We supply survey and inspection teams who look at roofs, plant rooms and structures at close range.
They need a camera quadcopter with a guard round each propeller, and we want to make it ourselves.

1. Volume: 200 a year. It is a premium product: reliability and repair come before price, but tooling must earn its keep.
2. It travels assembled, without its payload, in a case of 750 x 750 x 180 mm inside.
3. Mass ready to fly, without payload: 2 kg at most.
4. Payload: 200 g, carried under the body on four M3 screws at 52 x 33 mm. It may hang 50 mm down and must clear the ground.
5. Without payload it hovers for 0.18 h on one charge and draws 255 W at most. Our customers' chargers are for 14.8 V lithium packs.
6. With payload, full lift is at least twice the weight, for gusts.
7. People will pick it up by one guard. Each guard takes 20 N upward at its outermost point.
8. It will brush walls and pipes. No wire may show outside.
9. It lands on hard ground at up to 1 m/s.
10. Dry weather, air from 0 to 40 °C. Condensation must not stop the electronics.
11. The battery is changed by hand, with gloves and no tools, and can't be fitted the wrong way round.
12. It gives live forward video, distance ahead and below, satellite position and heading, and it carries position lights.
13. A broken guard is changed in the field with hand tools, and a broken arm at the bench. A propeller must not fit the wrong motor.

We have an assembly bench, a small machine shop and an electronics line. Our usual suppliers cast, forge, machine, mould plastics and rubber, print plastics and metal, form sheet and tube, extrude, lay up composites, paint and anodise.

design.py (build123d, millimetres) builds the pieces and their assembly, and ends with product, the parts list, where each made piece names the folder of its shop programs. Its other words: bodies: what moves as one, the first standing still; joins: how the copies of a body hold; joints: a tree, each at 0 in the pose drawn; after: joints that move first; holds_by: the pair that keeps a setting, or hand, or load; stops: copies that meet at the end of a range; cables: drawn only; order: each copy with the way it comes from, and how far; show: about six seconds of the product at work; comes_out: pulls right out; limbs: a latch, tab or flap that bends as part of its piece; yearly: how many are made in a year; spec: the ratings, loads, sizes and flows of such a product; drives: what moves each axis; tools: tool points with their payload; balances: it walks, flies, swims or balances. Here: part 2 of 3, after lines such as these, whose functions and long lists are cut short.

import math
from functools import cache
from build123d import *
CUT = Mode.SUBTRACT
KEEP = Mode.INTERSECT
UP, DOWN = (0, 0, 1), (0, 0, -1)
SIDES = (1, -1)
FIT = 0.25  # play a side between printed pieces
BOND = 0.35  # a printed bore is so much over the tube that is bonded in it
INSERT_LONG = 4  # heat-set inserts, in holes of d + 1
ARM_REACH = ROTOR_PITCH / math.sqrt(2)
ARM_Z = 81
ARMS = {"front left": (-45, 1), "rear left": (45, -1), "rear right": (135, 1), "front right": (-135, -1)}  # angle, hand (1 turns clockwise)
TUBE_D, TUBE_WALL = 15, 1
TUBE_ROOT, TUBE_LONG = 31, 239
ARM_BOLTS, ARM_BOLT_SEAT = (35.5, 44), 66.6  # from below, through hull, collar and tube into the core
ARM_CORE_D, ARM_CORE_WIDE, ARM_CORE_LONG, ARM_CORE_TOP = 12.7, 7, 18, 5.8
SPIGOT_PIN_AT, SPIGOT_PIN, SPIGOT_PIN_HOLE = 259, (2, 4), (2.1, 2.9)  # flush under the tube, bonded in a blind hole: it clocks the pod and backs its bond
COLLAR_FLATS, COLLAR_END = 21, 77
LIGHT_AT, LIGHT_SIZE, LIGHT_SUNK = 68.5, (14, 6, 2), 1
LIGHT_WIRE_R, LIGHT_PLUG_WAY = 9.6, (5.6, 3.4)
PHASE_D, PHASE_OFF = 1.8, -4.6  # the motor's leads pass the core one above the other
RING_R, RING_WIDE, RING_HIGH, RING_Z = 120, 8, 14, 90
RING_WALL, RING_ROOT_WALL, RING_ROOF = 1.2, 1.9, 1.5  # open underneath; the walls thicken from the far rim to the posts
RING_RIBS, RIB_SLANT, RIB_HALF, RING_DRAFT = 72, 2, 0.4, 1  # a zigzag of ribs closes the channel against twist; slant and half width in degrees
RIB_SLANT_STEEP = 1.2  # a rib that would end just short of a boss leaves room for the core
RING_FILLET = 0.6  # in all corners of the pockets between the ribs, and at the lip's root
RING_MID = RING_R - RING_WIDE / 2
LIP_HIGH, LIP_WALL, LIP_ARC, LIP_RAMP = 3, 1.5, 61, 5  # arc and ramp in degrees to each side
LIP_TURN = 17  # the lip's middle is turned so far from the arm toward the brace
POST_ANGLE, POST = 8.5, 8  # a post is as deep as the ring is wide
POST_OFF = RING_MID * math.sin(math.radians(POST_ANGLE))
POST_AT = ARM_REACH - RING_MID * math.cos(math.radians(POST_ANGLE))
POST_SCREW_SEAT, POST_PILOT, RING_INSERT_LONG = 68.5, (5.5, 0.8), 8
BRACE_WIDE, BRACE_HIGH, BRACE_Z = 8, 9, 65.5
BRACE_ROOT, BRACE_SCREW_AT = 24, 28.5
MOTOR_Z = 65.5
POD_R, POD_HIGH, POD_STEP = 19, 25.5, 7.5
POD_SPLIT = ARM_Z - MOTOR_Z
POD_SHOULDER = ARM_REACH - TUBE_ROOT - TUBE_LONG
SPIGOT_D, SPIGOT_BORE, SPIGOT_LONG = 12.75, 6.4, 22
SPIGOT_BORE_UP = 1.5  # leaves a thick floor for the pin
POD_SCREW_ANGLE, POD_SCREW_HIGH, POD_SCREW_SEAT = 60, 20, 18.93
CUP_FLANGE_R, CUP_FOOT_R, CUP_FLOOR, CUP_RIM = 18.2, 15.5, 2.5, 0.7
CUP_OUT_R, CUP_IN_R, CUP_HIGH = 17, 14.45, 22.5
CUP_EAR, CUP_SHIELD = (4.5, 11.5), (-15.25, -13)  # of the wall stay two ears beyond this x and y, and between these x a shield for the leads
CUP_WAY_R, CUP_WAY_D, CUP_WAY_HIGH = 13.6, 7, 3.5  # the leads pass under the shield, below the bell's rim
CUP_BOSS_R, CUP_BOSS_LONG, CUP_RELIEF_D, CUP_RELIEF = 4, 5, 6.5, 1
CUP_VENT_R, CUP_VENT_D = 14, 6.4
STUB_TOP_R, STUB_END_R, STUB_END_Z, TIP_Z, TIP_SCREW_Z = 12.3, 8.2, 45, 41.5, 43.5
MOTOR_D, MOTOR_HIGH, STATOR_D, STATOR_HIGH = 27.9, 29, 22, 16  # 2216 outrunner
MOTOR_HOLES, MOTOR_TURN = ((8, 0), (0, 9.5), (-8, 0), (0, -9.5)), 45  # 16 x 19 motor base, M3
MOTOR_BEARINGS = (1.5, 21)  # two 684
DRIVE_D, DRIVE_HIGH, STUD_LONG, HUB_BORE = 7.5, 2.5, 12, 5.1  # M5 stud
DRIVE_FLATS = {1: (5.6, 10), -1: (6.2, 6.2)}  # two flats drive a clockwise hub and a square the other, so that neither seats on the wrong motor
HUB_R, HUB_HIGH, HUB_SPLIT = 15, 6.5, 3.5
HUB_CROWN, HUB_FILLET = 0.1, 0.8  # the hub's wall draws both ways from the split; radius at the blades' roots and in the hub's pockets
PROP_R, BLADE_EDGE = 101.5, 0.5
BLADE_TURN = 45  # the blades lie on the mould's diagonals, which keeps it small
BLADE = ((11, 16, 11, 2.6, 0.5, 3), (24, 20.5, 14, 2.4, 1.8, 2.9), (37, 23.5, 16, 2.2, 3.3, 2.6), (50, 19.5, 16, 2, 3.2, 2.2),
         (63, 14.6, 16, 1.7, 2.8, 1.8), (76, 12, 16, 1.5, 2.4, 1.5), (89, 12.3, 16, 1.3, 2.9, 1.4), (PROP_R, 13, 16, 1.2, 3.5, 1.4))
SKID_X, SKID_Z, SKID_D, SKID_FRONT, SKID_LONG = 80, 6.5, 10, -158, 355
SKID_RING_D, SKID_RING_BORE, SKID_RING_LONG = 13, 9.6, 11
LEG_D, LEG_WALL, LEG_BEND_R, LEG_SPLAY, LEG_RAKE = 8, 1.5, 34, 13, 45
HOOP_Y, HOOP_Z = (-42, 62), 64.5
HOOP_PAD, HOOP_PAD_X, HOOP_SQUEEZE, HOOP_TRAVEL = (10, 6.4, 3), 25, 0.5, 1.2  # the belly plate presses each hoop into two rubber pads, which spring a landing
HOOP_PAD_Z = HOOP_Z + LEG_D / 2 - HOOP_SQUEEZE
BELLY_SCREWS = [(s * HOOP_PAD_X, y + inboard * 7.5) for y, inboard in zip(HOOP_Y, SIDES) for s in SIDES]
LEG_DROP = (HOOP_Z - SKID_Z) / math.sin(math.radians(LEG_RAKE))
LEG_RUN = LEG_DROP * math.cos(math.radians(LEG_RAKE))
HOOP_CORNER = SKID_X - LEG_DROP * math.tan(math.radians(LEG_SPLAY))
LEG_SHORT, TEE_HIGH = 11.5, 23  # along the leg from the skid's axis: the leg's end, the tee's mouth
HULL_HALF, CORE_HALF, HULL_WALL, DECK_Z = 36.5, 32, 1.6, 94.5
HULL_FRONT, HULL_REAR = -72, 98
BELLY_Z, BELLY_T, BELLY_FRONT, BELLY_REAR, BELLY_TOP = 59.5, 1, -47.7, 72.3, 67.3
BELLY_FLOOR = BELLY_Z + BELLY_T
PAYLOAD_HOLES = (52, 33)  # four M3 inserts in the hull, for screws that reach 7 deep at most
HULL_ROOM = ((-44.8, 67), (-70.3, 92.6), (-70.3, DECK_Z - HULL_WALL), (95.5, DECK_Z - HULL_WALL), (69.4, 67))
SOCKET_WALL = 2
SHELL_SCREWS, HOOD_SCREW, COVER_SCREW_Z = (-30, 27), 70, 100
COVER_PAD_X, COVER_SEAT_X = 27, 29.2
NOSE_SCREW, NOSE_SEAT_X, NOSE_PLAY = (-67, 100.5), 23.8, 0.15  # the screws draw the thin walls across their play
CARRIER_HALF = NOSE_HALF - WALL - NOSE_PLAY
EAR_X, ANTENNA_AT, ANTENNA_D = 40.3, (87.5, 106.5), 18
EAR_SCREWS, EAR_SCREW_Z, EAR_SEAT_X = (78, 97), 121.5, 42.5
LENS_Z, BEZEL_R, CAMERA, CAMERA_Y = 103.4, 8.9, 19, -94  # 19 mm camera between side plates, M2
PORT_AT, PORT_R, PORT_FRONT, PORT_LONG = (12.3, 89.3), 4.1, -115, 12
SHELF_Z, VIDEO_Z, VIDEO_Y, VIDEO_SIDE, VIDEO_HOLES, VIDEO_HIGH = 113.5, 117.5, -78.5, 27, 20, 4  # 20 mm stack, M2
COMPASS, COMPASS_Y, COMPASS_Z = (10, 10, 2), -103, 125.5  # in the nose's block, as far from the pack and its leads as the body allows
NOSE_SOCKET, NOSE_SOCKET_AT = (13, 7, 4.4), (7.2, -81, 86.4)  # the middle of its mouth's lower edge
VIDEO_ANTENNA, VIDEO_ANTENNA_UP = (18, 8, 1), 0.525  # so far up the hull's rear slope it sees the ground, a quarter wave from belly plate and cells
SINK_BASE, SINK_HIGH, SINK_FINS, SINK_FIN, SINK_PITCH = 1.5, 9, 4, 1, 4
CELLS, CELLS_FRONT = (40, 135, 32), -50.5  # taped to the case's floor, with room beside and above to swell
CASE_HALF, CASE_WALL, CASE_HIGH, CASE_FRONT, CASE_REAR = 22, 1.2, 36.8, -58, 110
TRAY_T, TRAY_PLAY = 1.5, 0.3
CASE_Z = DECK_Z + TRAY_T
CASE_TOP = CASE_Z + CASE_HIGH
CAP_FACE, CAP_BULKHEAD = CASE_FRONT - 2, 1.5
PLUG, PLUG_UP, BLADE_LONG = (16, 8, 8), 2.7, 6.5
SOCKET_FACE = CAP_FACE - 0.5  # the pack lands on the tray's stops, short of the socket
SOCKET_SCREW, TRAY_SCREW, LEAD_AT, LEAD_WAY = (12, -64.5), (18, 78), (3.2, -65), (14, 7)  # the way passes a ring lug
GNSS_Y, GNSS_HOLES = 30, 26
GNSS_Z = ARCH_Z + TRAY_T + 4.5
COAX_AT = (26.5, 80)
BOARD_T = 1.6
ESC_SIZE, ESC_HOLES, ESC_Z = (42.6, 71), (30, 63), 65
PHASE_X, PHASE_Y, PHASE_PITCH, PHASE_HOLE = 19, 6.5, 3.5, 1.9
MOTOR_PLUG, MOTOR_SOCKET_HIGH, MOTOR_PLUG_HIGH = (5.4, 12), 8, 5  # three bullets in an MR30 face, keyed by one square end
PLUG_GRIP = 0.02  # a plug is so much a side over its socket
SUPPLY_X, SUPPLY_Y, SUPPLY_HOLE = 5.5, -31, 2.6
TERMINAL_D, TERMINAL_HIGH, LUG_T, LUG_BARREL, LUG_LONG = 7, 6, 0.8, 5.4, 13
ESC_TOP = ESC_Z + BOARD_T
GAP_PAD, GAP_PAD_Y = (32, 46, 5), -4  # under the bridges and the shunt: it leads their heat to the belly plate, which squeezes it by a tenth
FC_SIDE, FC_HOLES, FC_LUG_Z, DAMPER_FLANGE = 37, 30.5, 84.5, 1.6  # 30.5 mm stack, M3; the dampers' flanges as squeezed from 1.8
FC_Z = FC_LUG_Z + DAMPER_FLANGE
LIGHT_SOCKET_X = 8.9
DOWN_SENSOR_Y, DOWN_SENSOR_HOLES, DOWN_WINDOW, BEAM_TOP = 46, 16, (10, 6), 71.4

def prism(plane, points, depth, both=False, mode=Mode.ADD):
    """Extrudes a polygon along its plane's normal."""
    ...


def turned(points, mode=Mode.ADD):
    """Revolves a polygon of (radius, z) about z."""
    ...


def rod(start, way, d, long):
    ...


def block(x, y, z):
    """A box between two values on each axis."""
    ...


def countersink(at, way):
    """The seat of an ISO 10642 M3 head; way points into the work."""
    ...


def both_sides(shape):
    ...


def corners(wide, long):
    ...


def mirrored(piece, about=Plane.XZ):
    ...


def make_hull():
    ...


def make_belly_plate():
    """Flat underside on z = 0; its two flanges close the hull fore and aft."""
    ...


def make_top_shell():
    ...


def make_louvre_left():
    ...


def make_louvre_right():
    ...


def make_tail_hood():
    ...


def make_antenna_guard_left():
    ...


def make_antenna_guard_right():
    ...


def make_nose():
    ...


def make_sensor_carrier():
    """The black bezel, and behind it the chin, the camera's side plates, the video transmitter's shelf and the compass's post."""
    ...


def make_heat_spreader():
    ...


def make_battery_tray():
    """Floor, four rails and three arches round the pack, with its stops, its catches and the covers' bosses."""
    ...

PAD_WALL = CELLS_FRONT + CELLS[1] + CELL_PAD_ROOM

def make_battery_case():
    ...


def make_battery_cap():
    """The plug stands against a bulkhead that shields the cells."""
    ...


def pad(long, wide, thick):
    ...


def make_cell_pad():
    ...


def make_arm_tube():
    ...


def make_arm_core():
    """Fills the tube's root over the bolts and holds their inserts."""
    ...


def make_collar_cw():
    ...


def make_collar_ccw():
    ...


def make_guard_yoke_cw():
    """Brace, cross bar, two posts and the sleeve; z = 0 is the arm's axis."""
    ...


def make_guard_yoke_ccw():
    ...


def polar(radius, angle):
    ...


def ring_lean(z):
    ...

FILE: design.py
def lip_ramps(foot):
    """Takes the lip or the bumper off outside its arc, with a ramp at each end."""
    start, full = (polar(RING_R - 1, a)[0] for a in (LIP_ARC + LIP_RAMP, LIP_ARC))
    prism(Plane.XZ, ((-130, foot), (start, foot), (2 * full - start, foot + 2 * LIP_HIGH), (-130, foot + 2 * LIP_HIGH)), 130, both=True, mode=CUT)


RING_SEAT = POST_PILOT[1] + 0.2


def ring_pockets(inner, roof, bosses):
    """What ribs and bosses leave of a channel between two eccentric cones."""
    wall, off = (RING_ROOT_WALL + RING_WALL) / 2, (RING_ROOT_WALL - RING_WALL) / 2
    outside, inside = (Solid.make_cone(r, r - s * ring_lean(roof), roof, Plane((s * off, 0, 0))) for r, s in ((RING_R - wall, 1), (inner + wall, -1)))
    with BuildPart() as channel:
        add(outside - inside)
        with BuildSketch():
            for k in range(RING_RIBS):
                at = (k + 0.5) * 360 / RING_RIBS
                to_boss = min(abs(at - boss) for boss in bosses)
                slant = (RIB_SLANT_STEEP if 3.5 < to_boss < 5 else RIB_SLANT) * (-1) ** k
                if to_boss > 2.5:
                    Polygon(polar(inner + 0.85, at - slant - RIB_HALF), polar(RING_R - 0.85, at + slant - RIB_HALF),
                            polar(RING_R - 0.85, at + slant + RIB_HALF), polar(inner + 0.85, at - slant + RIB_HALF), align=None)
        extrude(amount=roof + 0.2, taper=-0.5, mode=CUT)
        with BuildSketch():
            for at in bosses:
                with Locations(Location(polar(RING_MID, at), at)):
                    Rectangle(RING_WIDE - 1.6, POST)
        extrude(amount=roof + 0.2, taper=-0.5, mode=CUT)
    return channel.solids()


def make_guard_ring():
    """One moulding for all four rotors: the lip lies about +x, and there is a pair of bosses for each hand."""
    inner, top, roof = RING_R - RING_WIDE, RING_HIGH + LIP_HIGH, RING_HIGH - RING_ROOF
    bosses = [180 + i * LIP_TURN + j * POST_ANGLE for i in SIDES for j in SIDES]
    pockets = ring_pockets(inner, roof, bosses)
    with BuildPart() as ring:
        with BuildSketch(Plane.XZ) as section:
            Polygon((inner, 0), (RING_R, 0), (RING_R - ring_lean(top), top), (RING_R - ring_lean(top) - LIP_WALL + 0.1, top),
                    (RING_R - ring_lean(top) - LIP_WALL, RING_HIGH), (inner + ring_lean(RING_HIGH), RING_HIGH), align=None)
            fillet(section.vertices().sort_by_distance((inner, RING_HIGH, 0))[0], 1)
            fillet(section.vertices().sort_by_distance((RING_R - LIP_WALL, RING_HIGH, 0))[0], RING_FILLET)
        revolve(axis=Axis.Z)
        lip_ramps(RING_HIGH)
        # Pockets with rounded corners, and the bosses' pilot seats and insert holes
        add([pocket.fillet(RING_FILLET, pocket.edges().filter_by(lambda e: e.center().Z > 1)) for pocket in pockets], mode=CUT)
        add([rod((*polar(RING_MID, at), 0), UP, POST_PILOT[0] + 0.4, RING_SEAT) for at in bosses], mode=CUT)
        add([Solid.make_cone(1.97, 1.86, roof, Plane((*polar(RING_MID, at), 0))) for at in bosses], mode=CUT)
    return ring.part


def make_rim_bumper():
    """Rubber strip inside the lip."""
    outer = RING_R - ring_lean(RING_HIGH + LIP_HIGH) - LIP_WALL
    with BuildPart() as bumper:
        turned(((outer - 4.8, 0), (outer - RING_FILLET, 0), (outer, RING_FILLET), (outer - 0.1, LIP_HIGH + 0.2), (outer - 2.2, LIP_HIGH + 0.2), (outer - 4.7, 0.9)))
        lip_ramps(0)
        add(block((polar(RING_R - 1, LIP_ARC + LIP_RAMP)[0] + 3, 130), (-130, 130), (0, 5)), mode=KEEP)
    return bumper.part


# ---------------------------------------------------------------- pods and rotors

def spigot_bore(long=SPIGOT_LONG + 6):
    """Tapers toward the pod, so that its core draws out."""
    return Solid.make_cone(SPIGOT_BORE / 2 + 0.25, SPIGOT_BORE / 2, long, Plane((-POD_SHOULDER - SPIGOT_LONG, 0, POD_SPLIT + SPIGOT_BORE_UP), z_dir=(1, 0, 0)))


def make_motor_pod(drilled=True):
    """Open underneath for the motor; the spigot points to -x."""
    with BuildPart() as pod:
        add([rod((0, 0, POD_SPLIT), (-1, 0, 0), TUBE_D, POD_SHOULDER), rod((0, 0, POD_SPLIT), (-1, 0, 0), SPIGOT_D, POD_SHOULDER + SPIGOT_LONG)])
        chamfer(pod.edges().group_by(Axis.X)[0], 0.5)
        turned(((0, 0), (POD_R - 0.7, 0), (POD_R - 0.55, POD_STEP - 0.5), (POD_R - 0.15, POD_STEP - 0.1), (POD_R, POD_SPLIT),
                (POD_R - 0.17, POD_HIGH - 0.8), (POD_R - 0.9, POD_HIGH), (0, POD_HIGH)))
        turned(((0, 0), (CUP_OUT_R + 0.32, 0), (CUP_OUT_R + 0.1, POD_HIGH - 1.8), (14.95, POD_HIGH - 1.8), (14.9, POD_HIGH), (0, POD_HIGH)), mode=CUT)
        add(spigot_bore(), mode=CUT)
        if drilled:
            add([rod((0, 0, POD_SCREW_HIGH), (*polar(1, s * POD_SCREW_ANGLE), 0), 2.7, 25) for s in SIDES], mode=CUT)
            d, deep = SPIGOT_PIN_HOLE
            end = (SPIGOT_PIN_AT - ARM_REACH, 0, POD_SPLIT - SPIGOT_D / 2 + deep)
            add([rod(end, DOWN, d, 10), Solid.make_cone(d / 2, 0, 0.3 * d, Plane(end))], mode=CUT)
    return pod.part


CUP_HOLES = [tuple(Vector(*at).rotate(Axis.Z, MOTOR_TURN))[:2] for at in MOTOR_HOLES]
CUP_VENTS = [polar(CUP_VENT_R, angle) for angle in (-90, 0, 90)]


def make_motor_cup():
    """The motor stands on z = 0."""
    foot = -CUP_FLOOR - CUP_BOSS_LONG
    with BuildPart() as cup:
        turned(((0, foot), (CUP_BOSS_R - 0.5, foot), (CUP_BOSS_R, foot + 0.5), (CUP_BOSS_R, -CUP_FLOOR), (CUP_FOOT_R, -CUP_FLOOR), (CUP_FLANGE_R, -CUP_RIM),
                (CUP_FLANGE_R, 0), (CUP_OUT_R, 0), (CUP_OUT_R, CUP_HIGH - 0.5), (CUP_OUT_R - 0.5, CUP_HIGH), (CUP_IN_R, CUP_HIGH), (CUP_IN_R, 0),
                (CUP_RELIEF_D / 2, 0), (CUP_RELIEF_D / 2, -CUP_RELIEF), (0, -CUP_RELIEF)))
        with BuildSketch():
            Rectangle(40, 40)
            with Locations(*[(CUP_EAR[0] + 10, s * (CUP_EAR[1] + 10)) for s in SIDES]):
                Rectangle(20, 20, mode=CUT)
            with Locations((sum(CUP_SHIELD) / 2, 0)):
                Rectangle(CUP_SHIELD[1] - CUP_SHIELD[0], 40, mode=CUT)
        extrude(amount=CUP_HIGH, mode=CUT)
        add(rod((-CUP_WAY_R, 0, CUP_WAY_HIGH), DOWN, CUP_WAY_D, CUP_WAY_HIGH + CUP_FLOOR), mode=CUT)
        Hole(1.5)
        with Locations(*CUP_VENTS):
            Hole(CUP_VENT_D / 2)
        with Locations(*CUP_HOLES):
            Hole(1.6)
        add([countersink((x, y, -CUP_FLOOR), UP) for x, y in CUP_HOLES], mode=CUT)
        add([rod((0, 0, POD_SCREW_HIGH), (*polar(1, s * POD_SCREW_ANGLE), 0), 2.5, 25) for s in SIDES], mode=CUT)
    return cup.part


STUB_HIGH = MOTOR_Z - CUP_FLOOR - STUB_END_Z


def make_pod_stub():
    boss = STUB_HIGH - CUP_BOSS_LONG
    with BuildPart() as stub:
        turned(((1.7, 0), (STUB_END_R, 0), (STUB_TOP_R, STUB_HIGH), (STUB_TOP_R - 1.2, STUB_HIGH), (STUB_END_R - 0.9, 1.5), (3, 1.5), (3, boss - 2.5),
                (CUP_BOSS_R + 1.2, boss - 0.3), (CUP_BOSS_R + 1.2, boss + 3), (CUP_BOSS_R + 0.15, boss + 3), (CUP_BOSS_R + 0.15, boss), (1.7, boss)))
        add(rod((-CUP_WAY_R, 0, STUB_HIGH + CUP_FLOOR - 0.5), DOWN, CUP_WAY_D - 2 * FIT, CUP_FLOOR + 1))  # plugs the cup's hole under the leads
    return stub.part


def make_stub_tip():
    """Scuff cap, whose tongue runs up the stub's outboard side; z = 0 is the stub's end."""
    low, flare = TIP_Z - STUB_END_Z, (STUB_TOP_R - STUB_END_R) / STUB_HIGH
    high = STUB_HIGH - 1
    with BuildPart() as tip:
        turned(((STUB_END_R + 0.05, 0), (STUB_END_R + 1.3, 0), (STUB_END_R + 1.3 + flare * high, high), (STUB_END_R + 0.05 + flare * high, high)))
        add(block((0, 20), (-3.5, 3.5), (0, high)), mode=KEEP)
        turned(((1.7, 0), (1.7, TIP_SCREW_Z - STUB_END_Z), (3.1, TIP_SCREW_Z - STUB_END_Z), (3.1, low), (STUB_END_R - 1, low), (STUB_END_R, low + 0.8), (STUB_END_R + 0.8, 0)))
    return tip.part


def blade_plane(row):
    """A section's plane: its x runs along the chord to the leading edge, for a counter-clockwise blade on +x."""
    radius, _, angle, _, back, z = row
    return Plane((radius, -back, z), x_dir=(0, *polar(1, angle)), z_dir=(1, 0, 0))


def drive_section(hand, z, play=0):
    with BuildSketch(Plane.XY.offset(z), mode=Mode.PRIVATE) as section:
        Circle((DRIVE_D + play) / 2)
        Rectangle(*[flats + play for flats in DRIVE_FLATS[hand]], mode=KEEP)
    return section.sketch


def propeller(hand, bored):
    """Moulded with a web over the bore, which takes the sprue and is drilled out."""
    with BuildPart() as blade:
        for row in BLADE:
            half, thick, edge = row[1] / 2, row[3], BLADE_EDGE / 2
            with BuildSketch(blade_plane(row)):
                with BuildLine():
                    Polyline((half - edge, -edge), (-half, -edge), (-half, edge))
                    back = Spline((-half, edge), (-0.35 * half, edge + 0.72 * (thick - BLADE_EDGE)), (0.35 * half, thick - edge), (half - edge, edge))
                    TangentArc(back @ 1, (half - edge, -edge), tangent=back % 1)
                make_face()
        loft()
    with BuildPart() as rotor:
        with BuildSketch(Plane.XZ):
            with BuildLine():
                wall = ThreePointArc((HUB_R - HUB_CROWN, 0), (HUB_R, HUB_SPLIT), (HUB_R - HUB_CROWN, 2 * HUB_SPLIT))
                Polyline(wall @ 1, (0, 2 * HUB_SPLIT), (0, 0), wall @ 0)
            make_face()
        revolve(axis=Axis.Z)
        with PolarLocations(0, 4, BLADE_TURN):
            add(mirrored(blade.part) if hand > 0 else blade.part)
        fillet(rotor.edges(Select.NEW), HUB_FILLET)
        # The hub's top face, with its groove and its broken edge
        turned(((0, HUB_HIGH), (10.7, HUB_HIGH), (11, HUB_HIGH - 0.4), (11.7, HUB_HIGH - 0.4), (12, HUB_HIGH), (HUB_R - 0.5, HUB_HIGH),
                (HUB_R + 0.5, HUB_HIGH - 0.4), (HUB_R + 0.5, 2 * HUB_HIGH), (0, 2 * HUB_HIGH)), mode=CUT)
        # Cored between four spokes; flats and 5 mm bore for the shaft
        with BuildSketch() as pockets:
            Circle(HUB_R - 2)
            Circle(5.8, mode=CUT)
            Rectangle(40, 1.8, rotation=BLADE_TURN, mode=CUT)
            Rectangle(1.8, 40, rotation=BLADE_TURN, mode=CUT)
            fillet(pockets.vertices(), 1.5 * HUB_FILLET)
        extrude(amount=HUB_HIGH - 2.3, taper=1, mode=CUT)
        fillet(rotor.edges(Select.LAST).group_by(Axis.Z)[-1], HUB_FILLET)
        extrude(drive_section(hand, 0, 0.1), amount=DRIVE_HIGH + 0.2, mode=CUT)
        add(rod((0, 0, 0), UP, HUB_BORE, HUB_HIGH if bored else HUB_HIGH - 1.5), mode=CUT)
    return rotor.part


def make_propeller_ccw(bored=True):
    return propeller(-1, bored)


def make_propeller_cw(bored=True):
    return propeller(1, bored)


# ---------------------------------------------------------------- landing gear

LEG_WAY = Vector(*polar(1, 90 + LEG_SPLAY))  # up the +x leg, in the hoop's plane
LEG_UP = LEG_WAY.rotate(Axis.X, LEG_RAKE)  # the same on the craft, for the front left leg


def make_leg_hoop():
    """Both legs of one end, bent from one tube; it lies in the xy plane with its legs toward -y."""
    end = Vector(SKID_X, -LEG_DROP) + LEG_WAY * LEG_SHORT
    with BuildPart() as hoop:
        with BuildLine() as path:
            FilletPolyline(end, (HOOP_CORNER, 0), (-HOOP_CORNER, 0), (-end.X, end.Y), radius=LEG_BEND_R)
        with BuildSketch(Plane(end, z_dir=LEG_WAY)):
            Circle(LEG_D / 2)
            Circle(LEG_D / 2 - LEG_WALL, mode=CUT)
        sweep(path=path.wire())
    return hoop.part


def make_leg_pad():
    return pad(*HOOP_PAD)


def make_skid_tee_a():
    with BuildPart() as tee:
        add(rod((0, -9, 0), (0, 1, 0), SKID_D + 2.6, 26))
        chamfer(tee.edges().filter_by(GeomType.CIRCLE), 0.4)
        add(rod((0, 0, 0), LEG_UP, LEG_D + 2.8, TEE_HIGH))
        chamfer(tee.faces().sort_by(Axis((0, 0, 0), LEG_UP))[-1].edges(), 0.4)
        add([rod((0, -10, 0), (0, 1, 0), SKID_D + BOND, 30), rod(LEG_UP * LEG_SHORT, LEG_UP, LEG_D + BOND, TEE_HIGH)], mode=CUT)
    return tee.part


def make_skid_tee_b():
    return mirrored(make_skid_tee_a(), Plane.YZ)


def tube_along_y(d, bore, long):
    with BuildPart() as tube:
        with BuildSketch(Plane.XZ):
            Circle(d / 2)
            Circle(bore / 2, mode=CUT)
        extrude(amount=-long)
    return tube.part


def make_skid_tube():
    return tube_along_y(SKID_D, SKID_D - 2 * TUBE_WALL, SKID_LONG)


def make_skid_ring():
    return tube_along_y(SKID_RING_D, SKID_RING_BORE, SKID_RING_LONG)


# ---------------------------------------------------------------- boards

MOTOR_SOCKETS = {name: (math.copysign(PHASE_X, polar(1, angle)[0]), math.copysign(PHASE_Y, polar(1, angle)[1])) for name, (angle, _) in ARMS.items()}
PHASE_PADS = {name: [(x, y + k * math.copysign(PHASE_PITCH, y)) for k in (1, 0, -1)] for name, (x, y) in MOTOR_SOCKETS.items()}


def make_speed_controller():
    with BuildPart() as board:
        with BuildSketch():
            RectangleRounded(*ESC_SIZE, 3)
            with GridLocations(*ESC_HOLES, 2, 2):
                Circle(1.35, mode=CUT)
            with Locations(*[at for pads in PHASE_PADS.values() for at in pads]):
                Circle(PHASE_HOLE / 2, mode=CUT)
            with Locations(*[(s * SUPPLY_X, SUPPLY_Y) for s in SIDES]):
                Circle(SUPPLY_HOLE / 2, mode=CUT)
        extrude(amount=BOARD_T)
    return board.part


def make_flight_controller():
    with BuildPart() as board:
        with BuildSketch():
            RectangleRounded(FC_SIDE, FC_SIDE, 3)
            with GridLocations(FC_HOLES, FC_HOLES, 2, 2):
                Circle(2, mode=CUT)
        extrude(amount=BOARD_T)
    return board.part


# ---------------------------------------------------------------- bought units

def make_motor_base():
    with BuildPart() as base:
        with BuildSketch():
            Circle(12.8)
            with PolarLocations(12.8, 4, 45):
                Circle(4.35, mode=CUT)
        extrude(amount=3.5)
        add(rod((0, 0, 0), UP, 10.8, MOTOR_BEARINGS[1] + 4))
        with Locations(*MOTOR_HOLES):
            Hole(1.5)
        Hole(3.5)
        add([rod((0, 0, 0), UP, 9, MOTOR_BEARINGS[0] + 4), rod((0, 0, MOTOR_BEARINGS[1]), UP, 9, 4)], mode=CUT)
    return base.part


def make_motor_stator():
    with BuildPart() as stator:
        with Locations((0, 0, 15)):
            Cylinder(STATOR_D / 2, STATOR_HIGH)
            Cylinder(STATOR_D / 2 - 1, STATOR_HIGH + 5)
            Hole(5.4)
            with PolarLocations(10, 12):
                Box(6.6, 0.9, MOTOR_HIGH, mode=CUT)  # between the twelve coils
        add(Rot(0, 0, 180 - MOTOR_TURN) * block((9.6, 10.6), (-2.9, 2.9), (0.2, 5)))  # the three leads come out here
    return stator.part


def make_motor_bearing():
    with BuildPart() as bearing:
        turned(((2.02, 0), (2.8, 0), (2.8, 0.3), (3.9, 0.3), (3.9, 0), (4.5, 0), (4.5, 4), (3.9, 4), (3.9, 3.7), (2.8, 3.7), (2.8, 4), (2.02, 4)))
    return bearing.part


def make_motor_bell(hand):
    r, top, lower, upper = MOTOR_D / 2, MOTOR_HIGH - 1, MOTOR_BEARINGS[0] - 0.05, MOTOR_BEARINGS[1] + 4.05
    with BuildPart() as bell:
        # Clip, 4 mm shaft, seat and steel ring
        turned(((0, 0.4), (2, 0.4), (2, 0.8), (3, 0.8), (3, lower), (2, lower), (2, upper), (2.8, upper), (2.8, top - 1.5), (r - 1, top - 1.5), (r - 1, 4), (r, 4),
                (r, top - 0.5), (r - 0.5, top), (6, top), (6, MOTOR_HIGH), (2.5, MOTOR_HIGH), (2.5, MOTOR_HIGH + STUD_LONG - 0.5), (2, MOTOR_HIGH + STUD_LONG), (0, MOTOR_HIGH + STUD_LONG)))
        with Locations((0, 0, 15)):
            with PolarLocations(STATOR_D / 2 + 1.15, 14):
                Box(1.8, 4, STATOR_HIGH)  # magnets
        with BuildSketch(Plane.XY.offset(top)):
            with PolarLocations(8.8, 6, 30):
                RectangleRounded(4.4, 4.8, 0.9)
        extrude(amount=-1.5, mode=CUT)
        extrude(drive_section(hand, MOTOR_HIGH), amount=DRIVE_HIGH)
    return bell.part


def make_propeller_nut():
    with BuildPart() as nut:
        with BuildSketch(Plane.XZ):
            with BuildLine():
                Polyline((0, 9), (0, 6.3), (2.5, 6.3), (2.5, 0), (6.25, 0), (6.25, 2.75))
                RadiusArc((6.25, 2.75), (0, 9), -6.25)
            make_face()
        revolve(axis=Axis.Z)
        Box(20, 11.5, 20, mode=KEEP)  # spanner flats
    return nut.part


def make_cells():
    with BuildPart() as pack:
        Box(*CELLS, align=(Align.CENTER, Align.MIN, Align.MIN))
        fillet(pack.edges().filter_by(Axis.Y), 2)
    return pack.part


BLADES_X, BLADE_SECTION = (-5.4, -1.8, 1.8, 5.4), (0.8, 5)


def blade_shapes(*rows):
    """Four blades or slots through rows of y, and how much their section grows across and in height."""
    thick, high = BLADE_SECTION
    shape = Solid.make_loft([Wire.make_rect(thick + across, high + up, Plane((0, y, PLUG[2] / 2), x_dir=(1, 0, 0), z_dir=(0, 1, 0))) for y, across, up in rows], ruled=True)
    return [Pos(x) * shape for x in BLADES_X]


def make_battery_plug():
    """Its funnels find the blades from 0.8 aside."""
    with BuildPart() as plug:
        Box(*PLUG, align=(Align.CENTER, Align.MIN, Align.MIN))
        add(blade_shapes((0, 1.7, 1.8), (1.4, 0.1, 0.6), (BLADE_LONG + 0.3, 0.1, 0.6)), mode=CUT)
    return plug.part


def make_battery_socket():
    """Its face on y = 0, its foot on z = 0."""
    with BuildPart() as socket:
        add([block((-8.5, 8.5), (-10, 0), (0, 11.5)), block((-14.6, 14.6), (-7.5, -0.5), (0, 2))])
        add([Pos(0, 0, PLUG_UP) * blade for blade in blade_shapes((0, 0, 0), (BLADE_LONG - 1, 0, 0), (BLADE_LONG, -0.5, -1.2))])
        with Locations(*[(s * SOCKET_SCREW[0], SOCKET_SCREW[1] - SOCKET_FACE) for s in SIDES]):
            Hole(1.35)
    return socket.part


def make_supply_terminal():
    with BuildPart() as terminal:
        pin = SUPPLY_HOLE / 2 - 0.05
        turned(((0, -BOARD_T), (pin, -BOARD_T), (pin, 0), (TERMINAL_D / 2, 0), (TERMINAL_D / 2, TERMINAL_HIGH), (1.5, TERMINAL_HIGH), (1.5, 0.8), (0, 0.8)))
    return terminal.part


def make_supply_lug():
    with BuildPart() as lug:
        add([rod((0, 0, 0), UP, 6.4, LUG_T), block((-2, 2), (-7, 0), (0, LUG_T)), rod((0, -5, LUG_BARREL / 2), (0, -1, 0), LUG_BARREL, LUG_LONG - 5)])
        Hole(1.6)
    return lug.part


def motor_plug_section(z, wall=0):
    """Round at +y, square at -y."""
    wide, long = (size - 2 * wall for size in MOTOR_PLUG)
    with BuildSketch(Plane.XY.offset(z), mode=Mode.PRIVATE) as section:
        SlotOverall(long, wide, rotation=90)
        Rectangle(wide, long / 2, align=(Align.CENTER, Align.MAX))
    return section.sketch


def make_motor_socket():
    with BuildPart() as socket:
        extrude(motor_plug_section(0), amount=MOTOR_SOCKET_HIGH)
        extrude(motor_plug_section(MOTOR_SOCKET_HIGH, 0.7), amount=-MOTOR_PLUG_HIGH, mode=CUT)
        add([rod((0, k * PHASE_PITCH, 0), DOWN, PHASE_HOLE - 0.1, BOARD_T + 0.8) for k in (-1, 0, 1)])
    return socket.part


def make_motor_plug():
    """Its shoulder on z = 0; the leads leave its head at the side."""
    with BuildPart() as plug:
        extrude(motor_plug_section(0), amount=MOTOR_PLUG_HIGH)
        extrude(motor_plug_section(0, 0.7 - PLUG_GRIP), amount=0.5 - MOTOR_PLUG_HIGH)
    return plug.part


def make_nose_socket():
    """Its mouth on y = 0."""
    wide, deep, high = NOSE_SOCKET
    with BuildPart() as socket:
        add(block((-wide / 2, wide / 2), (-deep, 0), (0, high)))
        add(block((1.2 - wide / 2, wide / 2 - 1.2), (-3.5, 0), (0.8, high - 0.6)), mode=CUT)
    return socket.part


def make_nose_plug():
    wide, _, high = NOSE_SOCKET
    half = wide / 2 - 1.2 + PLUG_GRIP
    with BuildPart() as plug:
        add([block((-half, half), (-3.5, 0.3), (0.8, high - 0.6)), block((-half - 0.5, half + 0.5), (0.3, 2.5), (0.8, high - 0.6))])
    return plug.part


def make_camera():
    with BuildPart() as camera:
        Box(CAMERA, 14, CAMERA)
        fillet(camera.edges().filter_by(Axis.Y), 2)
        add([rod((0, 0, 0), (0, -1, 0), 12, 12), rod((0, -10, 0), (0, -1, 0), 14, 7.5)])  # M12 x 0.5 lens
        add(Solid.make_sphere(9, Plane((0, -9.9, 0))) & rod((0, -17, 0), (0, -1, 0), 10, 3))
        add(both_sides(rod((CAMERA / 2, 0, 0), (-1, 0, 0), 2, 3)), mode=CUT)
    return camera.part


def make_range_sensor():
    with BuildPart() as sensor:
        add(rod((0, 0, 0), (0, 1, 0), 6, PORT_LONG - 1.5))
        fillet(sensor.edges().group_by(Axis.Y)[0], 0.8)
    return sensor.part


def make_down_sensor():
    with BuildPart() as sensor:
        Box(21, 11, 5, align=(Align.CENTER, Align.CENTER, Align.MIN))
        with GridLocations(DOWN_SENSOR_HOLES, 0, 2, 1):
            Hole(1)
        with GridLocations(4.4, 0, 2, 1):
            Cylinder(1.8, 1.6)
    return sensor.part


def make_video_transmitter():
    with BuildPart() as unit:
        Box(VIDEO_SIDE, VIDEO_SIDE, VIDEO_HIGH, align=(Align.CENTER, Align.CENTER, Align.MIN))
        fillet(unit.edges().filter_by(Axis.Z), 2)
        with GridLocations(VIDEO_HOLES, VIDEO_HOLES, 2, 2):
            Hole(1.1)
    return unit.part


def make_satellite_receiver():
    with BuildPart() as unit:
        Box(20, GNSS_HOLES + 6, 1.2, align=(Align.CENTER, Align.CENTER, Align.MIN))
        add([block((-9, 9), (-9, 9), (1, 5.2)), block((-7, 7), (-8, 8), (-2.2, 0))])  # ceramic patch, shield
        with GridLocations(0, GNSS_HOLES, 1, 2):
            Hole(1.2)
    return unit.part


def slab(long, wide, high, corner):
    with BuildPart() as unit:
        with BuildSketch():
            RectangleRounded(long, wide, corner)
        extrude(amount=high)
    return unit.part


def make_radio_receiver():
    return slab(20, 10, 4, 1)


def make_video_antenna():
    return slab(*VIDEO_ANTENNA, 1)


def make_compass():
    return slab(*COMPASS, 1)


def make_thermal_pad():
    """As squeezed."""
    return slab(*GAP_PAD[:2], ESC_Z - BELLY_FLOOR, 1)


def make_position_light():
    return slab(*LIGHT_SIZE, 1)


def make_radio_antenna():
    with BuildPart() as antenna:
        turned(((0, 0), (ANTENNA_D / 2, 0), (ANTENNA_D / 2, 1.5), (6, 2), (5.2, 5), (0, 5)))
        fillet(antenna.edges().group_by(Axis.Z)[-1], 2.5)
    return antenna.part


def make_damper():
    f, t = DAMPER_FLANGE, BOARD_T
    with BuildPart() as damper:
        turned(((1.55, -f), (3, -f), (3, 0), (2, 0), (2, t), (3, t), (3, t + f), (1.55, t + f)))
    return damper.part


@cache
def make_insert(d, long=INSERT_LONG):
    with BuildPart() as insert:
        turned(((d / 2, 0), (d / 2 + 0.5, 0), (d / 2 + 0.5, -long), (d / 2, -long)))
    return insert.part


@cache
def make_pin(d, long):
    with BuildPart() as pin:
        Cylinder(d / 2, long, align=(Align.CENTER, Align.CENTER, Align.MIN))
        chamfer(pin.edges().filter_by(GeomType.CIRCLE), d / 10)
    return pin.part


HEADS = {("ISO7380", 2.5): (4.7, 1.4, 1.5), ("ISO7380", 3): (5.7, 1.65, 2), ("ISO4762", 2): (3.8, 2, 1.5),
         ("ISO10642", 3): (6.72, 1.86, 2), ("TAPPING", 2.2): (4.2, 1.8, 1.5)}  # diameter, height, key


@cache
def make_screw(kind, d, long):
    across, high, key = HEADS[kind, d]
    r, a = d / 2, across / 2
    head = {"ISO7380": ((r, 0), (a, 0), (a, 0.15 * high), (0.9 * a, 0.42 * high), (0.7 * a, 0.78 * high), (0.42 * a, high), (0, high)),
            "ISO4762": ((r, 0), (a, 0), (a, 0.9 * high), (a - 0.2, high), (0, high)),
            "ISO10642": ((r, -high), (a, 0), (0, 0)),
            "TAPPING": ((r, 0), (a, 0), (a, 0.6 * high), (0.67 * a, high), (0, high))}[kind]
    point = (0.2, 0.8 * d) if kind == "TAPPING" else (0.78 * r, 0.12 * d)
    with BuildPart() as screw:
        turned(((0, -long), (point[0], -long), (r, point[1] - long), *head))
        with BuildSketch(Plane.XY.offset(head[-1][1])):
            RegularPolygon(key / 2, 6, major_radius=False)
        extrude(amount=-0.55 * high, mode=CUT)
    return screw.part

# ---------------------------------------------------------------- places

def arm(name, x=0, y=0, z=0):
    """A place in an arm's frame; +y is the brace's side on every arm."""
    angle, hand = ARMS[name]
    return Rot(0, 0, angle) * Pos(x, hand * y, z)


def facing(at, way):
    """Where a screw's head, or an insert's mouth, faces that way."""
    return Plane(at, z_dir=way).location


def square(name, z):
    """On a rotor's axis, with the blades square to the craft."""
    return Pos(arm(name, ARM_REACH, 0, z).position) * Rot(0, 0, BLADE_TURN)


def ring_place(name, z):
    return arm(name, ARM_REACH, 0, z) * Rot(0, 0, ARMS[name][1] * LIP_TURN)


def light_place(name):
    return arm(name, LIGHT_AT, 0, ARM_Z) * Rot(45 * ARMS[name][1], 0, 0) * Pos(0, 0, COLLAR_FLATS / 2 - LIGHT_SUNK)


def motor_place(name, z=0):
    return arm(name, ARM_REACH, 0, MOTOR_Z + z) * Rot(0, 0, MOTOR_TURN)


CW = [name for name, (_, hand) in ARMS.items() if hand > 0]
CCW = [name for name in ARMS if name not in CW]
FLIP = Rot(180, 0, 0)
HUB_Z = MOTOR_Z + MOTOR_HIGH
SKID_JOINT = (HOOP_Y[0] - LEG_RUN, HOOP_Y[1] + LEG_RUN)
SLOPE_FOOT, SLOPE_TOP = (Vector(0, *HULL_ROOM[k]) for k in (4, 3))
VIDEO_ANTENNA_AT = Plane(SLOPE_FOOT + (SLOPE_TOP - SLOPE_FOOT) * VIDEO_ANTENNA_UP, x_dir=(1, 0, 0), z_dir=Vector(1, 0, 0).cross(SLOPE_TOP - SLOPE_FOOT)).location
LUG_Z = ESC_TOP + TERMINAL_HIGH


def motor_socket_place(name, z):
    x, y = MOTOR_SOCKETS[name]
    return Pos(x, y, ESC_TOP + z) * Rot(0, 0, 0 if y > 0 else 180)


if __name__ == "__main__":
    tube, pod, cup, stub, tip, ring, bumper = (make() for make in (make_arm_tube, make_motor_pod, make_motor_cup, make_pod_stub, make_stub_tip, make_guard_ring, make_rim_bumper))
    base, stator, bearing, nut, light = (make() for make in (make_motor_base, make_motor_stator, make_motor_bearing, make_propeller_nut, make_position_light))
    bell_cw, bell_ccw, leg_pad = make_motor_bell(1), make_motor_bell(-1), make_leg_pad()
    terminal, lug, motor_socket, motor_plug = make_supply_terminal(), make_supply_lug(), make_motor_socket(), make_motor_plug()
    collar_cw, collar_ccw, yoke_cw, yoke_ccw = make_collar_cw(), make_collar_ccw(), make_guard_yoke_cw(), make_guard_yoke_ccw()
    propeller_cw, propeller_ccw = make_propeller_cw(), make_propeller_ccw()
    hoop, tee_a, tee_b, skid, skid_ring = make_leg_hoop(), make_skid_tee_a(), make_skid_tee_b(), make_skid_tube(), make_skid_ring()
    core, sensor, antenna, damper = make_arm_core(), make_range_sensor(), make_radio_antenna(), make_damper()
    assembly = Compound(children=[
        Location() * make_hull(),  # Hull-1
        Pos(0, 0, BELLY_Z) * make_belly_plate(),  # Belly plate-1
        Location() * make_battery_tray(),  # Battery tray-1
        Location() * make_top_shell(),  # Top shell-1
        Location() * make_louvre_left(),  # Louvre left-1
        Location() * make_louvre_right(),  # Louvre right-1
        Location() * make_tail_hood(),  # Tail hood-1
        Location() * make_antenna_guard_left(),  # Antenna guard left-1
        Location() * make_antenna_guard_right(),  # Antenna guard right-1
        Location() * make_nose(),  # Nose-1
        Location() * make_sensor_carrier(),  # Sensor carrier-1
        Location() * make_battery_case(),  # Battery case-1
        Location() * make_battery_cap(),  # Battery cap-1
        Pos(0, CELLS_FRONT, CASE_Z + CASE_WALL) * make_cells(),  # Cells-1
        facing((0, PAD_WALL, CASE_Z + CASE_WALL + CELLS[2] / 2), (0, -1, 0)) * make_cell_pad(),  # Cell pad-1
        Pos(0, CAP_FACE, CASE_Z + PLUG_UP) * make_battery_plug(),  # Battery plug-1
        Pos(0, SOCKET_FACE, CASE_Z) * make_battery_socket(),  # Battery socket-1
        Pos(0, 0, ESC_Z) * make_speed_controller(),  # Speed controller-1
        Pos(0, GAP_PAD_Y, BELLY_FLOOR) * make_thermal_pad(),  # Thermal pad-1
        *[Pos(s * SUPPLY_X, SUPPLY_Y, ESC_TOP) * terminal for s in SIDES],  # Supply terminal
        *[Pos(s * SUPPLY_X, SUPPLY_Y, LUG_Z) * lug for s in SIDES],  # Supply lug
        *[motor_socket_place(a, 0) * motor_socket for a in ARMS],  # Motor socket
        *[motor_socket_place(a, MOTOR_SOCKET_HIGH) * motor_plug for a in ARMS],  # Motor plug
        Pos(0, 0, FC_Z) * make_flight_controller(),  # Flight controller-1
        *[Pos(x, y, FC_Z) * damper for x, y in corners(FC_HOLES, FC_HOLES)],  # Damper
        Pos(0, CAMERA_Y, LENS_Z) * make_camera(),  # Camera-1
        *[Pos(s * PORT_AT[0], PORT_FRONT, PORT_AT[1]) * sensor for s in SIDES],  # Range sensor
        Pos(0, DOWN_SENSOR_Y, BELLY_FLOOR) * make_down_sensor(),  # Down sensor-1
        Pos(0, VIDEO_Y, VIDEO_Z) * make_video_transmitter(),  # Video transmitter-1
        Pos(0, VIDEO_Y, VIDEO_Z + VIDEO_HIGH) * make_heat_spreader(),  # Heat spreader-1
        VIDEO_ANTENNA_AT * make_video_antenna(),  # Video antenna-1
        Pos(0, COMPASS_Y, COMPASS_Z) * make_compass(),  # Compass-1
        Pos(*NOSE_SOCKET_AT) * make_nose_socket(),  # Nose socket-1
        Pos(*NOSE_SOCKET_AT) * make_nose_plug(),  # Nose plug-1
        Pos(0, GNSS_Y, GNSS_Z) * make_satellite_receiver(),  # Satellite receiver-1
        Pos(0, HOOP_Y[1] - 0.5, BEAM_TOP) * make_radio_receiver(),  # Radio receiver-1
        *[facing((s * EAR_X, *ANTENNA_AT), (s, 0, 0)) * antenna for s in SIDES],  # Radio antenna
        *[arm(a, TUBE_ROOT, 0, ARM_Z) * tube for a in ARMS],  # Arm tube
        *[arm(a, z=ARM_Z) * core for a in ARMS],  # Arm core
        *[arm(a, z=ARM_Z) * collar_cw for a in CW],  # Collar CW
        *[arm(a, z=ARM_Z) * collar_ccw for a in CCW],  # Collar CCW
        *[light_place(a) * light for a in ARMS],  # Position light
        *[arm(a, z=ARM_Z) * yoke_cw for a in CW],  # Guard yoke CW
        *[arm(a, z=ARM_Z) * yoke_ccw for a in CCW],  # Guard yoke CCW
        *[ring_place(a, RING_Z) * ring for a in ARMS],  # Guard ring
        *[ring_place(a, RING_Z + RING_HIGH) * bumper for a in ARMS],  # Rim bumper
        *[arm(a, ARM_REACH, 0, MOTOR_Z) * pod for a in ARMS],  # Motor pod
        *[arm(a, ARM_REACH, 0, MOTOR_Z) * cup for a in ARMS],  # Motor cup
        *[arm(a, ARM_REACH, 0, STUB_END_Z) * stub for a in ARMS],  # Pod stub
        *[arm(a, ARM_REACH, 0, STUB_END_Z) * tip for a in ARMS],  # Stub tip
        *[motor_place(a) * base for a in ARMS],  # Motor base
        *[motor_place(a) * stator for a in ARMS],  # Motor stator
        *[motor_place(a, z) * bearing for a in ARMS for z in MOTOR_BEARINGS],  # Motor bearing
        *[square(a, MOTOR_Z) * bell_cw for a in CW],  # Motor bell
        *[square(a, MOTOR_Z) * bell_ccw for a in CCW],  # Motor bell CCW
        *[square(a, HUB_Z) * propeller_cw for a in CW],  # Propeller CW
        *[square(a, HUB_Z) * propeller_ccw for a in CCW],  # Propeller CCW
        *[square(a, HUB_Z + HUB_HIGH) * nut for a in ARMS],  # Propeller nut
        *[Pos(0, y, HOOP_Z) * Rot(0, 0, turn) * Rot(LEG_RAKE, 0, 0) * hoop for y, turn in zip(HOOP_Y, (0, 180))],  # Leg hoop
        *[Pos(s * HOOP_PAD_X, y, HOOP_PAD_Z) * leg_pad for y in HOOP_Y for s in SIDES],  # Leg pad
        *[Pos(s * SKID_X, y, SKID_Z) * Rot(0, 0, turn) * tee_a for s, y, turn in zip(SIDES, SKID_JOINT, (0, 180))],  # Skid tee A
        *[Pos(-s * SKID_X, y, SKID_Z) * Rot(0, 0, turn) * tee_b for s, y, turn in zip(SIDES, SKID_JOINT, (0, 180))],  # Skid tee B
        *[Pos(s * SKID_X, SKID_FRONT, SKID_Z) * skid for s in SIDES],  # Skid tube
        *[Pos(s * SKID_X, y, SKID_Z) * skid_ring for s in SIDES for y in (SKID_FRONT, SKID_FRONT + SKID_LONG - SKID_RING_LONG)],  # Skid ring
        *[arm(a, x, 0, ARM_BOLT_SEAT) * FLIP * make_screw("ISO7380", 3, 20) for a in ARMS for x in ARM_BOLTS],  # Arm bolt
        *[arm(a, x, 0, ARM_Z + ARM_CORE_TOP) * make_insert(3) for a in ARMS for x in ARM_BOLTS],  # Arm insert
        *[arm(a, BRACE_SCREW_AT, POST_OFF, BRACE_Z - SOCKET_WALL) * FLIP * make_screw("TAPPING", 2.2, 6.5) for a in ARMS],  # Brace screw
        *[arm(a, SPIGOT_PIN_AT, 0, ARM_Z - TUBE_D / 2) * make_pin(*SPIGOT_PIN) for a in ARMS],  # Spigot pin
        *[arm(a, POST_AT, s * POST_OFF, POST_SCREW_SEAT) * FLIP * make_screw("ISO7380", 3, 30) for a in ARMS for s in SIDES],  # Ring screw
        *[arm(a, POST_AT, s * POST_OFF, RING_Z + RING_SEAT) * FLIP * make_insert(3, RING_INSERT_LONG) for a in ARMS for s in SIDES],  # Ring insert
        *[motor_place(a, -CUP_FLOOR) * Pos(x, y) * FLIP * make_screw("ISO10642", 3, 6) for a in ARMS for x, y in MOTOR_HOLES],  # Motor screw
        *[arm(a, ARM_REACH, 0, MOTOR_Z + POD_SCREW_HIGH) * Rot(0, 0, s * POD_SCREW_ANGLE) * facing((POD_SCREW_SEAT, 0, 0), (1, 0, 0)) * make_screw("ISO7380", 2.5, 4) for a in ARMS for s in SIDES],  # Pod screw
        *[arm(a, ARM_REACH, 0, TIP_SCREW_Z) * FLIP * make_screw("ISO7380", 3, 20) for a in ARMS],  # Stub screw
        *[Pos(x, y, BELLY_Z) * FLIP * make_screw("ISO7380", 2.5, 6) for x, y in BELLY_SCREWS],  # Belly screw
        *[Pos(x, y, BELLY_FLOOR) * FLIP * make_insert(2.5) for x, y in BELLY_SCREWS],  # Belly insert
        *[Pos(x, y, BELLY_FLOOR) * FLIP * make_insert(3) for x, y in corners(*PAYLOAD_HOLES)],  # Payload insert
        *[Pos(s * SUPPLY_X, SUPPLY_Y, LUG_Z + LUG_T) * make_screw("ISO7380", 3, 5) for s in SIDES],  # Terminal screw
        *[Pos(x, y, ESC_Z) * FLIP * make_screw("ISO7380", 2.5, 6) for x, y in corners(*ESC_HOLES)],  # Board screw
        *[Pos(x, y, ESC_TOP) * FLIP * make_insert(2.5) for x, y in corners(*ESC_HOLES)],  # Board insert
        *[Pos(x, y, FC_Z + BOARD_T + DAMPER_FLANGE) * make_screw("ISO7380", 3, 8) for x, y in corners(FC_HOLES, FC_HOLES)],  # Damper screw
        *[Pos(x, y, FC_LUG_Z) * make_insert(3) for x, y in corners(FC_HOLES, FC_HOLES)],  # Damper insert
        *[Pos(s * SOCKET_SCREW[0], SOCKET_SCREW[1], CASE_Z + 2) * make_screw("ISO7380", 2.5, 8) for s in SIDES],  # Socket screw
        *[Pos(s * SOCKET_SCREW[0], SOCKET_SCREW[1], DECK_Z) * make_insert(2.5) for s in SIDES],  # Socket insert
        *[Pos(s * TRAY_SCREW[0], TRAY_SCREW[1], CASE_Z) * make_screw("ISO10642", 3, 8) for s in SIDES],  # Tray screw
        *[Pos(s * TRAY_SCREW[0], TRAY_SCREW[1], DECK_Z - TRAY_T) * make_insert(3) for s in SIDES],  # Tray insert
        *[facing((s * COVER_SEAT_X, y, COVER_SCREW_Z), (s, 0, 0)) * make_screw("ISO7380", 2.5, 6) for y in (*SHELL_SCREWS, HOOD_SCREW) for s in SIDES],  # Cover screw
        *[facing((s * COVER_PAD_X, y, COVER_SCREW_Z), (s, 0, 0)) * make_insert(2.5) for y in (*SHELL_SCREWS, HOOD_SCREW) for s in SIDES],  # Cover insert
        *[facing((s * NOSE_SEAT_X, *NOSE_SCREW), (s, 0, 0)) * make_screw("ISO7380", 2.5, 8) for s in SIDES],  # Nose screw
        *[facing((s * CARRIER_HALF, *NOSE_SCREW), (s, 0, 0)) * make_insert(2.5) for s in SIDES],  # Nose insert
        *[facing((s * EAR_SEAT_X, y, EAR_SCREW_Z), (s, 0, 0)) * make_screw("ISO4762", 2, 6) for s in SIDES for y in EAR_SCREWS],  # Guard screw
        *[facing((s * EAR_X, y, EAR_SCREW_Z), (s, 0, 0)) * make_insert(2) for s in SIDES for y in EAR_SCREWS],  # Guard insert
        *[facing((s * (CAMERA / 2 + 2), CAMERA_Y, LENS_Z), (s, 0, 0)) * make_screw("ISO4762", 2, 4) for s in SIDES],  # Camera screw
        *[Pos(x, VIDEO_Y + y, VIDEO_Z + VIDEO_HIGH + SINK_BASE) * make_screw("ISO4762", 2, 8) for x, y in corners(VIDEO_HOLES, VIDEO_HOLES)],  # Video screw
        *[Pos(x, VIDEO_Y + y, VIDEO_Z) * make_insert(2) for x, y in corners(VIDEO_HOLES, VIDEO_HOLES)],  # Video insert
        *[Pos(s * DOWN_SENSOR_HOLES / 2, DOWN_SENSOR_Y, BELLY_Z) * FLIP * make_screw("ISO4762", 2, 5) for s in SIDES],  # Sensor screw
        *[Pos(0, GNSS_Y + s * GNSS_HOLES / 2, GNSS_Z + 1.2) * make_screw("TAPPING", 2.2, 6.5) for s in SIDES],  # Satellite screw
    ])


# ---------------------------------------------------------------- product

def copies(name, count, group=0):
    """The names of so many copies of a piece; group 1 gives the next so many, and so on."""
    return [f"{name}-{group * count + k + 1}" for k in range(count)]


def handed(piece, name):
    return f"{piece} CW-{CW.index(name) + 1}" if name in CW else f"{piece} CCW-{CCW.index(name) + 1}"


def bell_of(name):
    return handed("Motor bell", name).replace(" CW", "")


def on_arm(name, x, y, z):
    """A point or a direction of an arm's frame, on the craft."""
    return [round(v, 3) for v in arm(name, x, y, z).position]


def put(names, way=None, travel=30):
    return {"put": [names] if isinstance(names, str) else names} | ({"from": list(way), "travel": travel} if way else {})


def led(name, *moves):
    """A piece that leaves its place by several straight moves."""
    return {"put": [name], "path": [list(move) for move in moves]}


def from_both_sides(piece, pairs, travel=20):
    return [put([f"{piece}-{2 * k + side + 1}" for k in range(pairs)], (s, 0, 0), travel) for side, s in enumerate(SIDES)]


def arm_steps(k, name):
    n, out, inward = k + 1, on_arm(name, 1, 0, 0), on_arm(name, -1, 0, 0)
    angle, hand = ARMS[name]
    drive = [put([f"Motor base-{n}", f"Motor stator-{n}", *copies("Motor bearing", 2, k), bell_of(name)]), put(f"Motor cup-{n}", DOWN, 40), put(copies("Motor screw", 4, k), DOWN, 15)]
    pod = [put(f"Motor pod-{n}"), {"group": f"drive {n}", "steps": drive}, put(f"@drive {n}", DOWN, 50),
           *[put(screw, (*polar(1, angle + s * POD_SCREW_ANGLE), 0), 10) for screw, s in zip(copies("Pod screw", 2, k), SIDES)],
           put(f"Pod stub-{n}", DOWN, 20), put(f"Stub tip-{n}", DOWN, 25), put(f"Stub screw-{n}", DOWN, 30)]
    steps = [put(f"Arm tube-{n}"), {"group": f"pod {n}", "steps": pod}, put(f"@pod {n}", out, 40), put(f"Spigot pin-{n}", DOWN, 10),
             {"group": f"core {n}", "steps": [put(f"Arm core-{n}"), put(copies("Arm insert", 2, k), UP, 10)]}, put(f"@core {n}", inward, 25),
             put(handed("Guard yoke", name), inward, 170), put(handed("Collar", name), inward, 60), put(f"Position light-{n}", on_arm(name, 0, -1, 1), 10)]
    return [{"group": f"arm {n}", "steps": steps}, put(f"@arm {n}", out, 60), put(copies("Arm bolt", 2, k), DOWN, 30), put(f"Brace screw-{n}", DOWN, 15)]


def guard_steps(k, name):
    n = k + 1
    ring = [put(f"Guard ring-{n}"), put(copies("Ring insert", 2, k), DOWN, 10), put(f"Rim bumper-{n}", UP, 10)]
    return [{"group": f"guard {n}", "steps": ring}, put(f"@guard {n}", UP, 30), put(copies("Ring screw", 2, k), DOWN, 35),
            put(handed("Propeller", name), UP, 25), put(f"Propeller nut-{n}", UP, 15)]


def lead(d, colour, *points):
    """A cable on the frame, through (place, direction) pairs."""
    return {"d": d, "finish": f"{colour} rubber", "through": [["frame", list(at), list(way)] for at, way in points]}


def phase_leads(name):
    """From the stator, sleeved, under the cup's shield and up behind it; along the tube, past the core, and in a slack bow to the plug."""
    leads, inward, bend = [], on_arm(name, -1, 0, 0), 5.6
    sx, sy = (math.copysign(1, v) for v in MOTOR_SOCKETS[name])
    climb, bore, head = ARM_REACH + CUP_SHIELD[0] - PHASE_D / 2, ARM_Z + SPIGOT_BORE_UP, ESC_TOP + MOTOR_SOCKET_HIGH + MOTOR_PLUG_HIGH / 2
    for k, ((_, y), colour) in enumerate(zip(PHASE_PADS[name], ("black", "red", "yellow"))):
        side, z = (k - 1) * (PHASE_D + 0.05), ARM_Z - 2.5 + k * (PHASE_D + 0.1)
        cy = abs(y) + bend
        cx, slant = cy + (bend + PHASE_OFF) * math.sqrt(2), bend / math.sqrt(2)
        bow = [((sx * (cx - slant), sy * (cy + slant), head + 0.5 + 0.7 * k), (-sx, -sy, -0.2)), ((sx * (cx - bend), sy * cy, head + 0.2 + 0.4 * k), (0, -sy, -0.1))]
        leads.append(lead(PHASE_D, colour, (on_arm(name, ARM_REACH - 10.6, side, MOTOR_Z + 1), inward), (on_arm(name, climb + 2.8, side, MOTOR_Z + 1), inward),
                          (on_arm(name, climb, side, MOTOR_Z + CUP_WAY_HIGH + 0.3), UP), (on_arm(name, climb, side, bore - 2.4), UP),
                          (on_arm(name, climb - 3.5, side, bore + 1.1), inward), (on_arm(name, ARM_REACH - 45, side, bore), inward),
                          (on_arm(name, COLLAR_END, PHASE_OFF, z), inward), (on_arm(name, TUBE_ROOT - SOCKET_WALL, PHASE_OFF, z), inward),
                          *bow, ((sx * (PHASE_X - MOTOR_PLUG[0] / 2), y, head), (sx, 0, 0))))
    return leads


PLUG_Z = FC_Z + BOARD_T + 1.5  # the flight controller's sockets face outward at its four edges
FC_EDGE = FC_SIDE / 2
FORE, AFT = (0, -1, 0), (0, 1, 0)
NOSE_X, NOSE_Y, NOSE_MID_Z = *NOSE_SOCKET_AT[:2], NOSE_SOCKET_AT[2] + NOSE_SOCKET[2] / 2


def light_lead(name):
    off, inward = LIGHT_WIRE_R / math.sqrt(2), on_arm(name, -1, 0, 0)
    x, y = (math.copysign(1, v) for v in MOTOR_SOCKETS[name])
    return lead(1.4, "white", (on_arm(name, LIGHT_AT - LIGHT_SIZE[0] / 2, -off, ARM_Z + off + 0.3), inward), (on_arm(name, COLLAR_END - 25, -off, ARM_Z + off), inward),
                (on_arm(name, TUBE_ROOT - 2.5, -off, ARM_Z + off), inward), ((x * LIGHT_SOCKET_X, y * FC_EDGE, PLUG_Z), (-x / 2, -y, 0)))


def to_nose_socket(x):
    return (NOSE_X + x, NOSE_Y - 2, NOSE_SOCKET_AT[2] + NOSE_SOCKET[2]), DOWN


def range_lead(s):
    return lead(1.4, "grey", ((s * PORT_AT[0], PORT_FRONT + PORT_LONG - 1.5, PORT_AT[1]), AFT), ((s * PORT_AT[0], PORT_FRONT + PORT_LONG, PORT_AT[1]), AFT),
                ((NOSE_X + s * 5, NOSE_Y - NOSE_SOCKET[1], NOSE_MID_Z), (0.5 - s / 2, 1, 0)))


def nose_loom():
    """Its spare turn lets the nose stand 40 clear while the plug is pushed in."""
    y, r, z = -52, 8.5, 90.4
    return lead(2.2, "white", ((NOSE_X, NOSE_Y + 2.5, NOSE_MID_Z), AFT), ((NOSE_X, HULL_FRONT + 3, z), AFT), ((NOSE_X, y, z), AFT), ((NOSE_X - r, y + r, z), (-1, 0, 0)),
                ((NOSE_X - 2 * r, y, z), FORE), ((NOSE_X - r, y - r, z), (1, 0, 0)), ((NOSE_X, y, z - 3), AFT), ((0, -26, PLUG_Z), AFT), ((0, -FC_EDGE, PLUG_Z), AFT))


def supply_lead(s, colour):
    x, y = LEAD_AT
    return lead(4, colour, ((s * x, y, CASE_Z), DOWN), ((s * (x + 0.4), y + 3.6, CASE_Z - 8.7), (0, 1, -1)), ((s * (SUPPLY_X - 0.3), SUPPLY_Y - LUG_LONG - 8.7, LUG_Z + 6.3), (0, 1, -1)),
                ((s * SUPPLY_X, SUPPLY_Y - LUG_LONG, LUG_Z + LUG_BARREL / 2), AFT))


def cell_strap(s, colour):
    """Flat copper, 6 wide."""
    x, y = s * 4, CAP_FACE + 4
    return lead(0.8, colour, ((x, y, CASE_Z + PLUG_UP + PLUG[2]), UP), ((x, y, CASE_TOP - 12), UP), ((x, y + 4, CASE_TOP - 8), AFT), ((x, CELLS_FRONT, CASE_TOP - 8), AFT))


def controller_lead(colour, y):
    """The ribbon from the flight controller to the speed controller."""
    return lead(0.9, colour, ((-FC_EDGE, y, PLUG_Z), (-1, 0, 0)), ((-24, y, 85.5), DOWN), ((-19, y, 81.8), (1, 0, 0)), ((-4.5, y, 81), (1, 0, 0)), ((0, y, 76.5), DOWN), ((0, y, ESC_TOP), DOWN))


def receiver_lead(d, colour, x):
    return lead(d, colour, ((x, HOOP_Y[1] - 5.5, BEAM_TOP + 2.5), FORE), ((x, 43, 85), (0, -1, 0.7)), ((x, 26, PLUG_Z), FORE), ((x, FC_EDGE, PLUG_Z), FORE))


def coax(s):
    """Its bow lets the hood stand clear while the plug is pressed on."""
    x, y = s * COAX_AT[0], COAX_AT[1] - 0.8
    return lead(1.1, "grey", ((s * 7, HOOP_Y[1] - 0.5, BEAM_TOP + 4), UP), ((s * 9, 55, 84), (s * 0.4, -1, 0.3)), ((s * 18, 49, 85), (s, 0, 0)), ((x, 60, 84), AFT), ((x, y - 7, 84), AFT),
                ((x, y, 91), UP), ((x, y, 97), UP), ((s * 35, *ANTENNA_AT), (s, 0, 0)), ((s * EAR_X, *ANTENNA_AT), (s, 0, 0)))
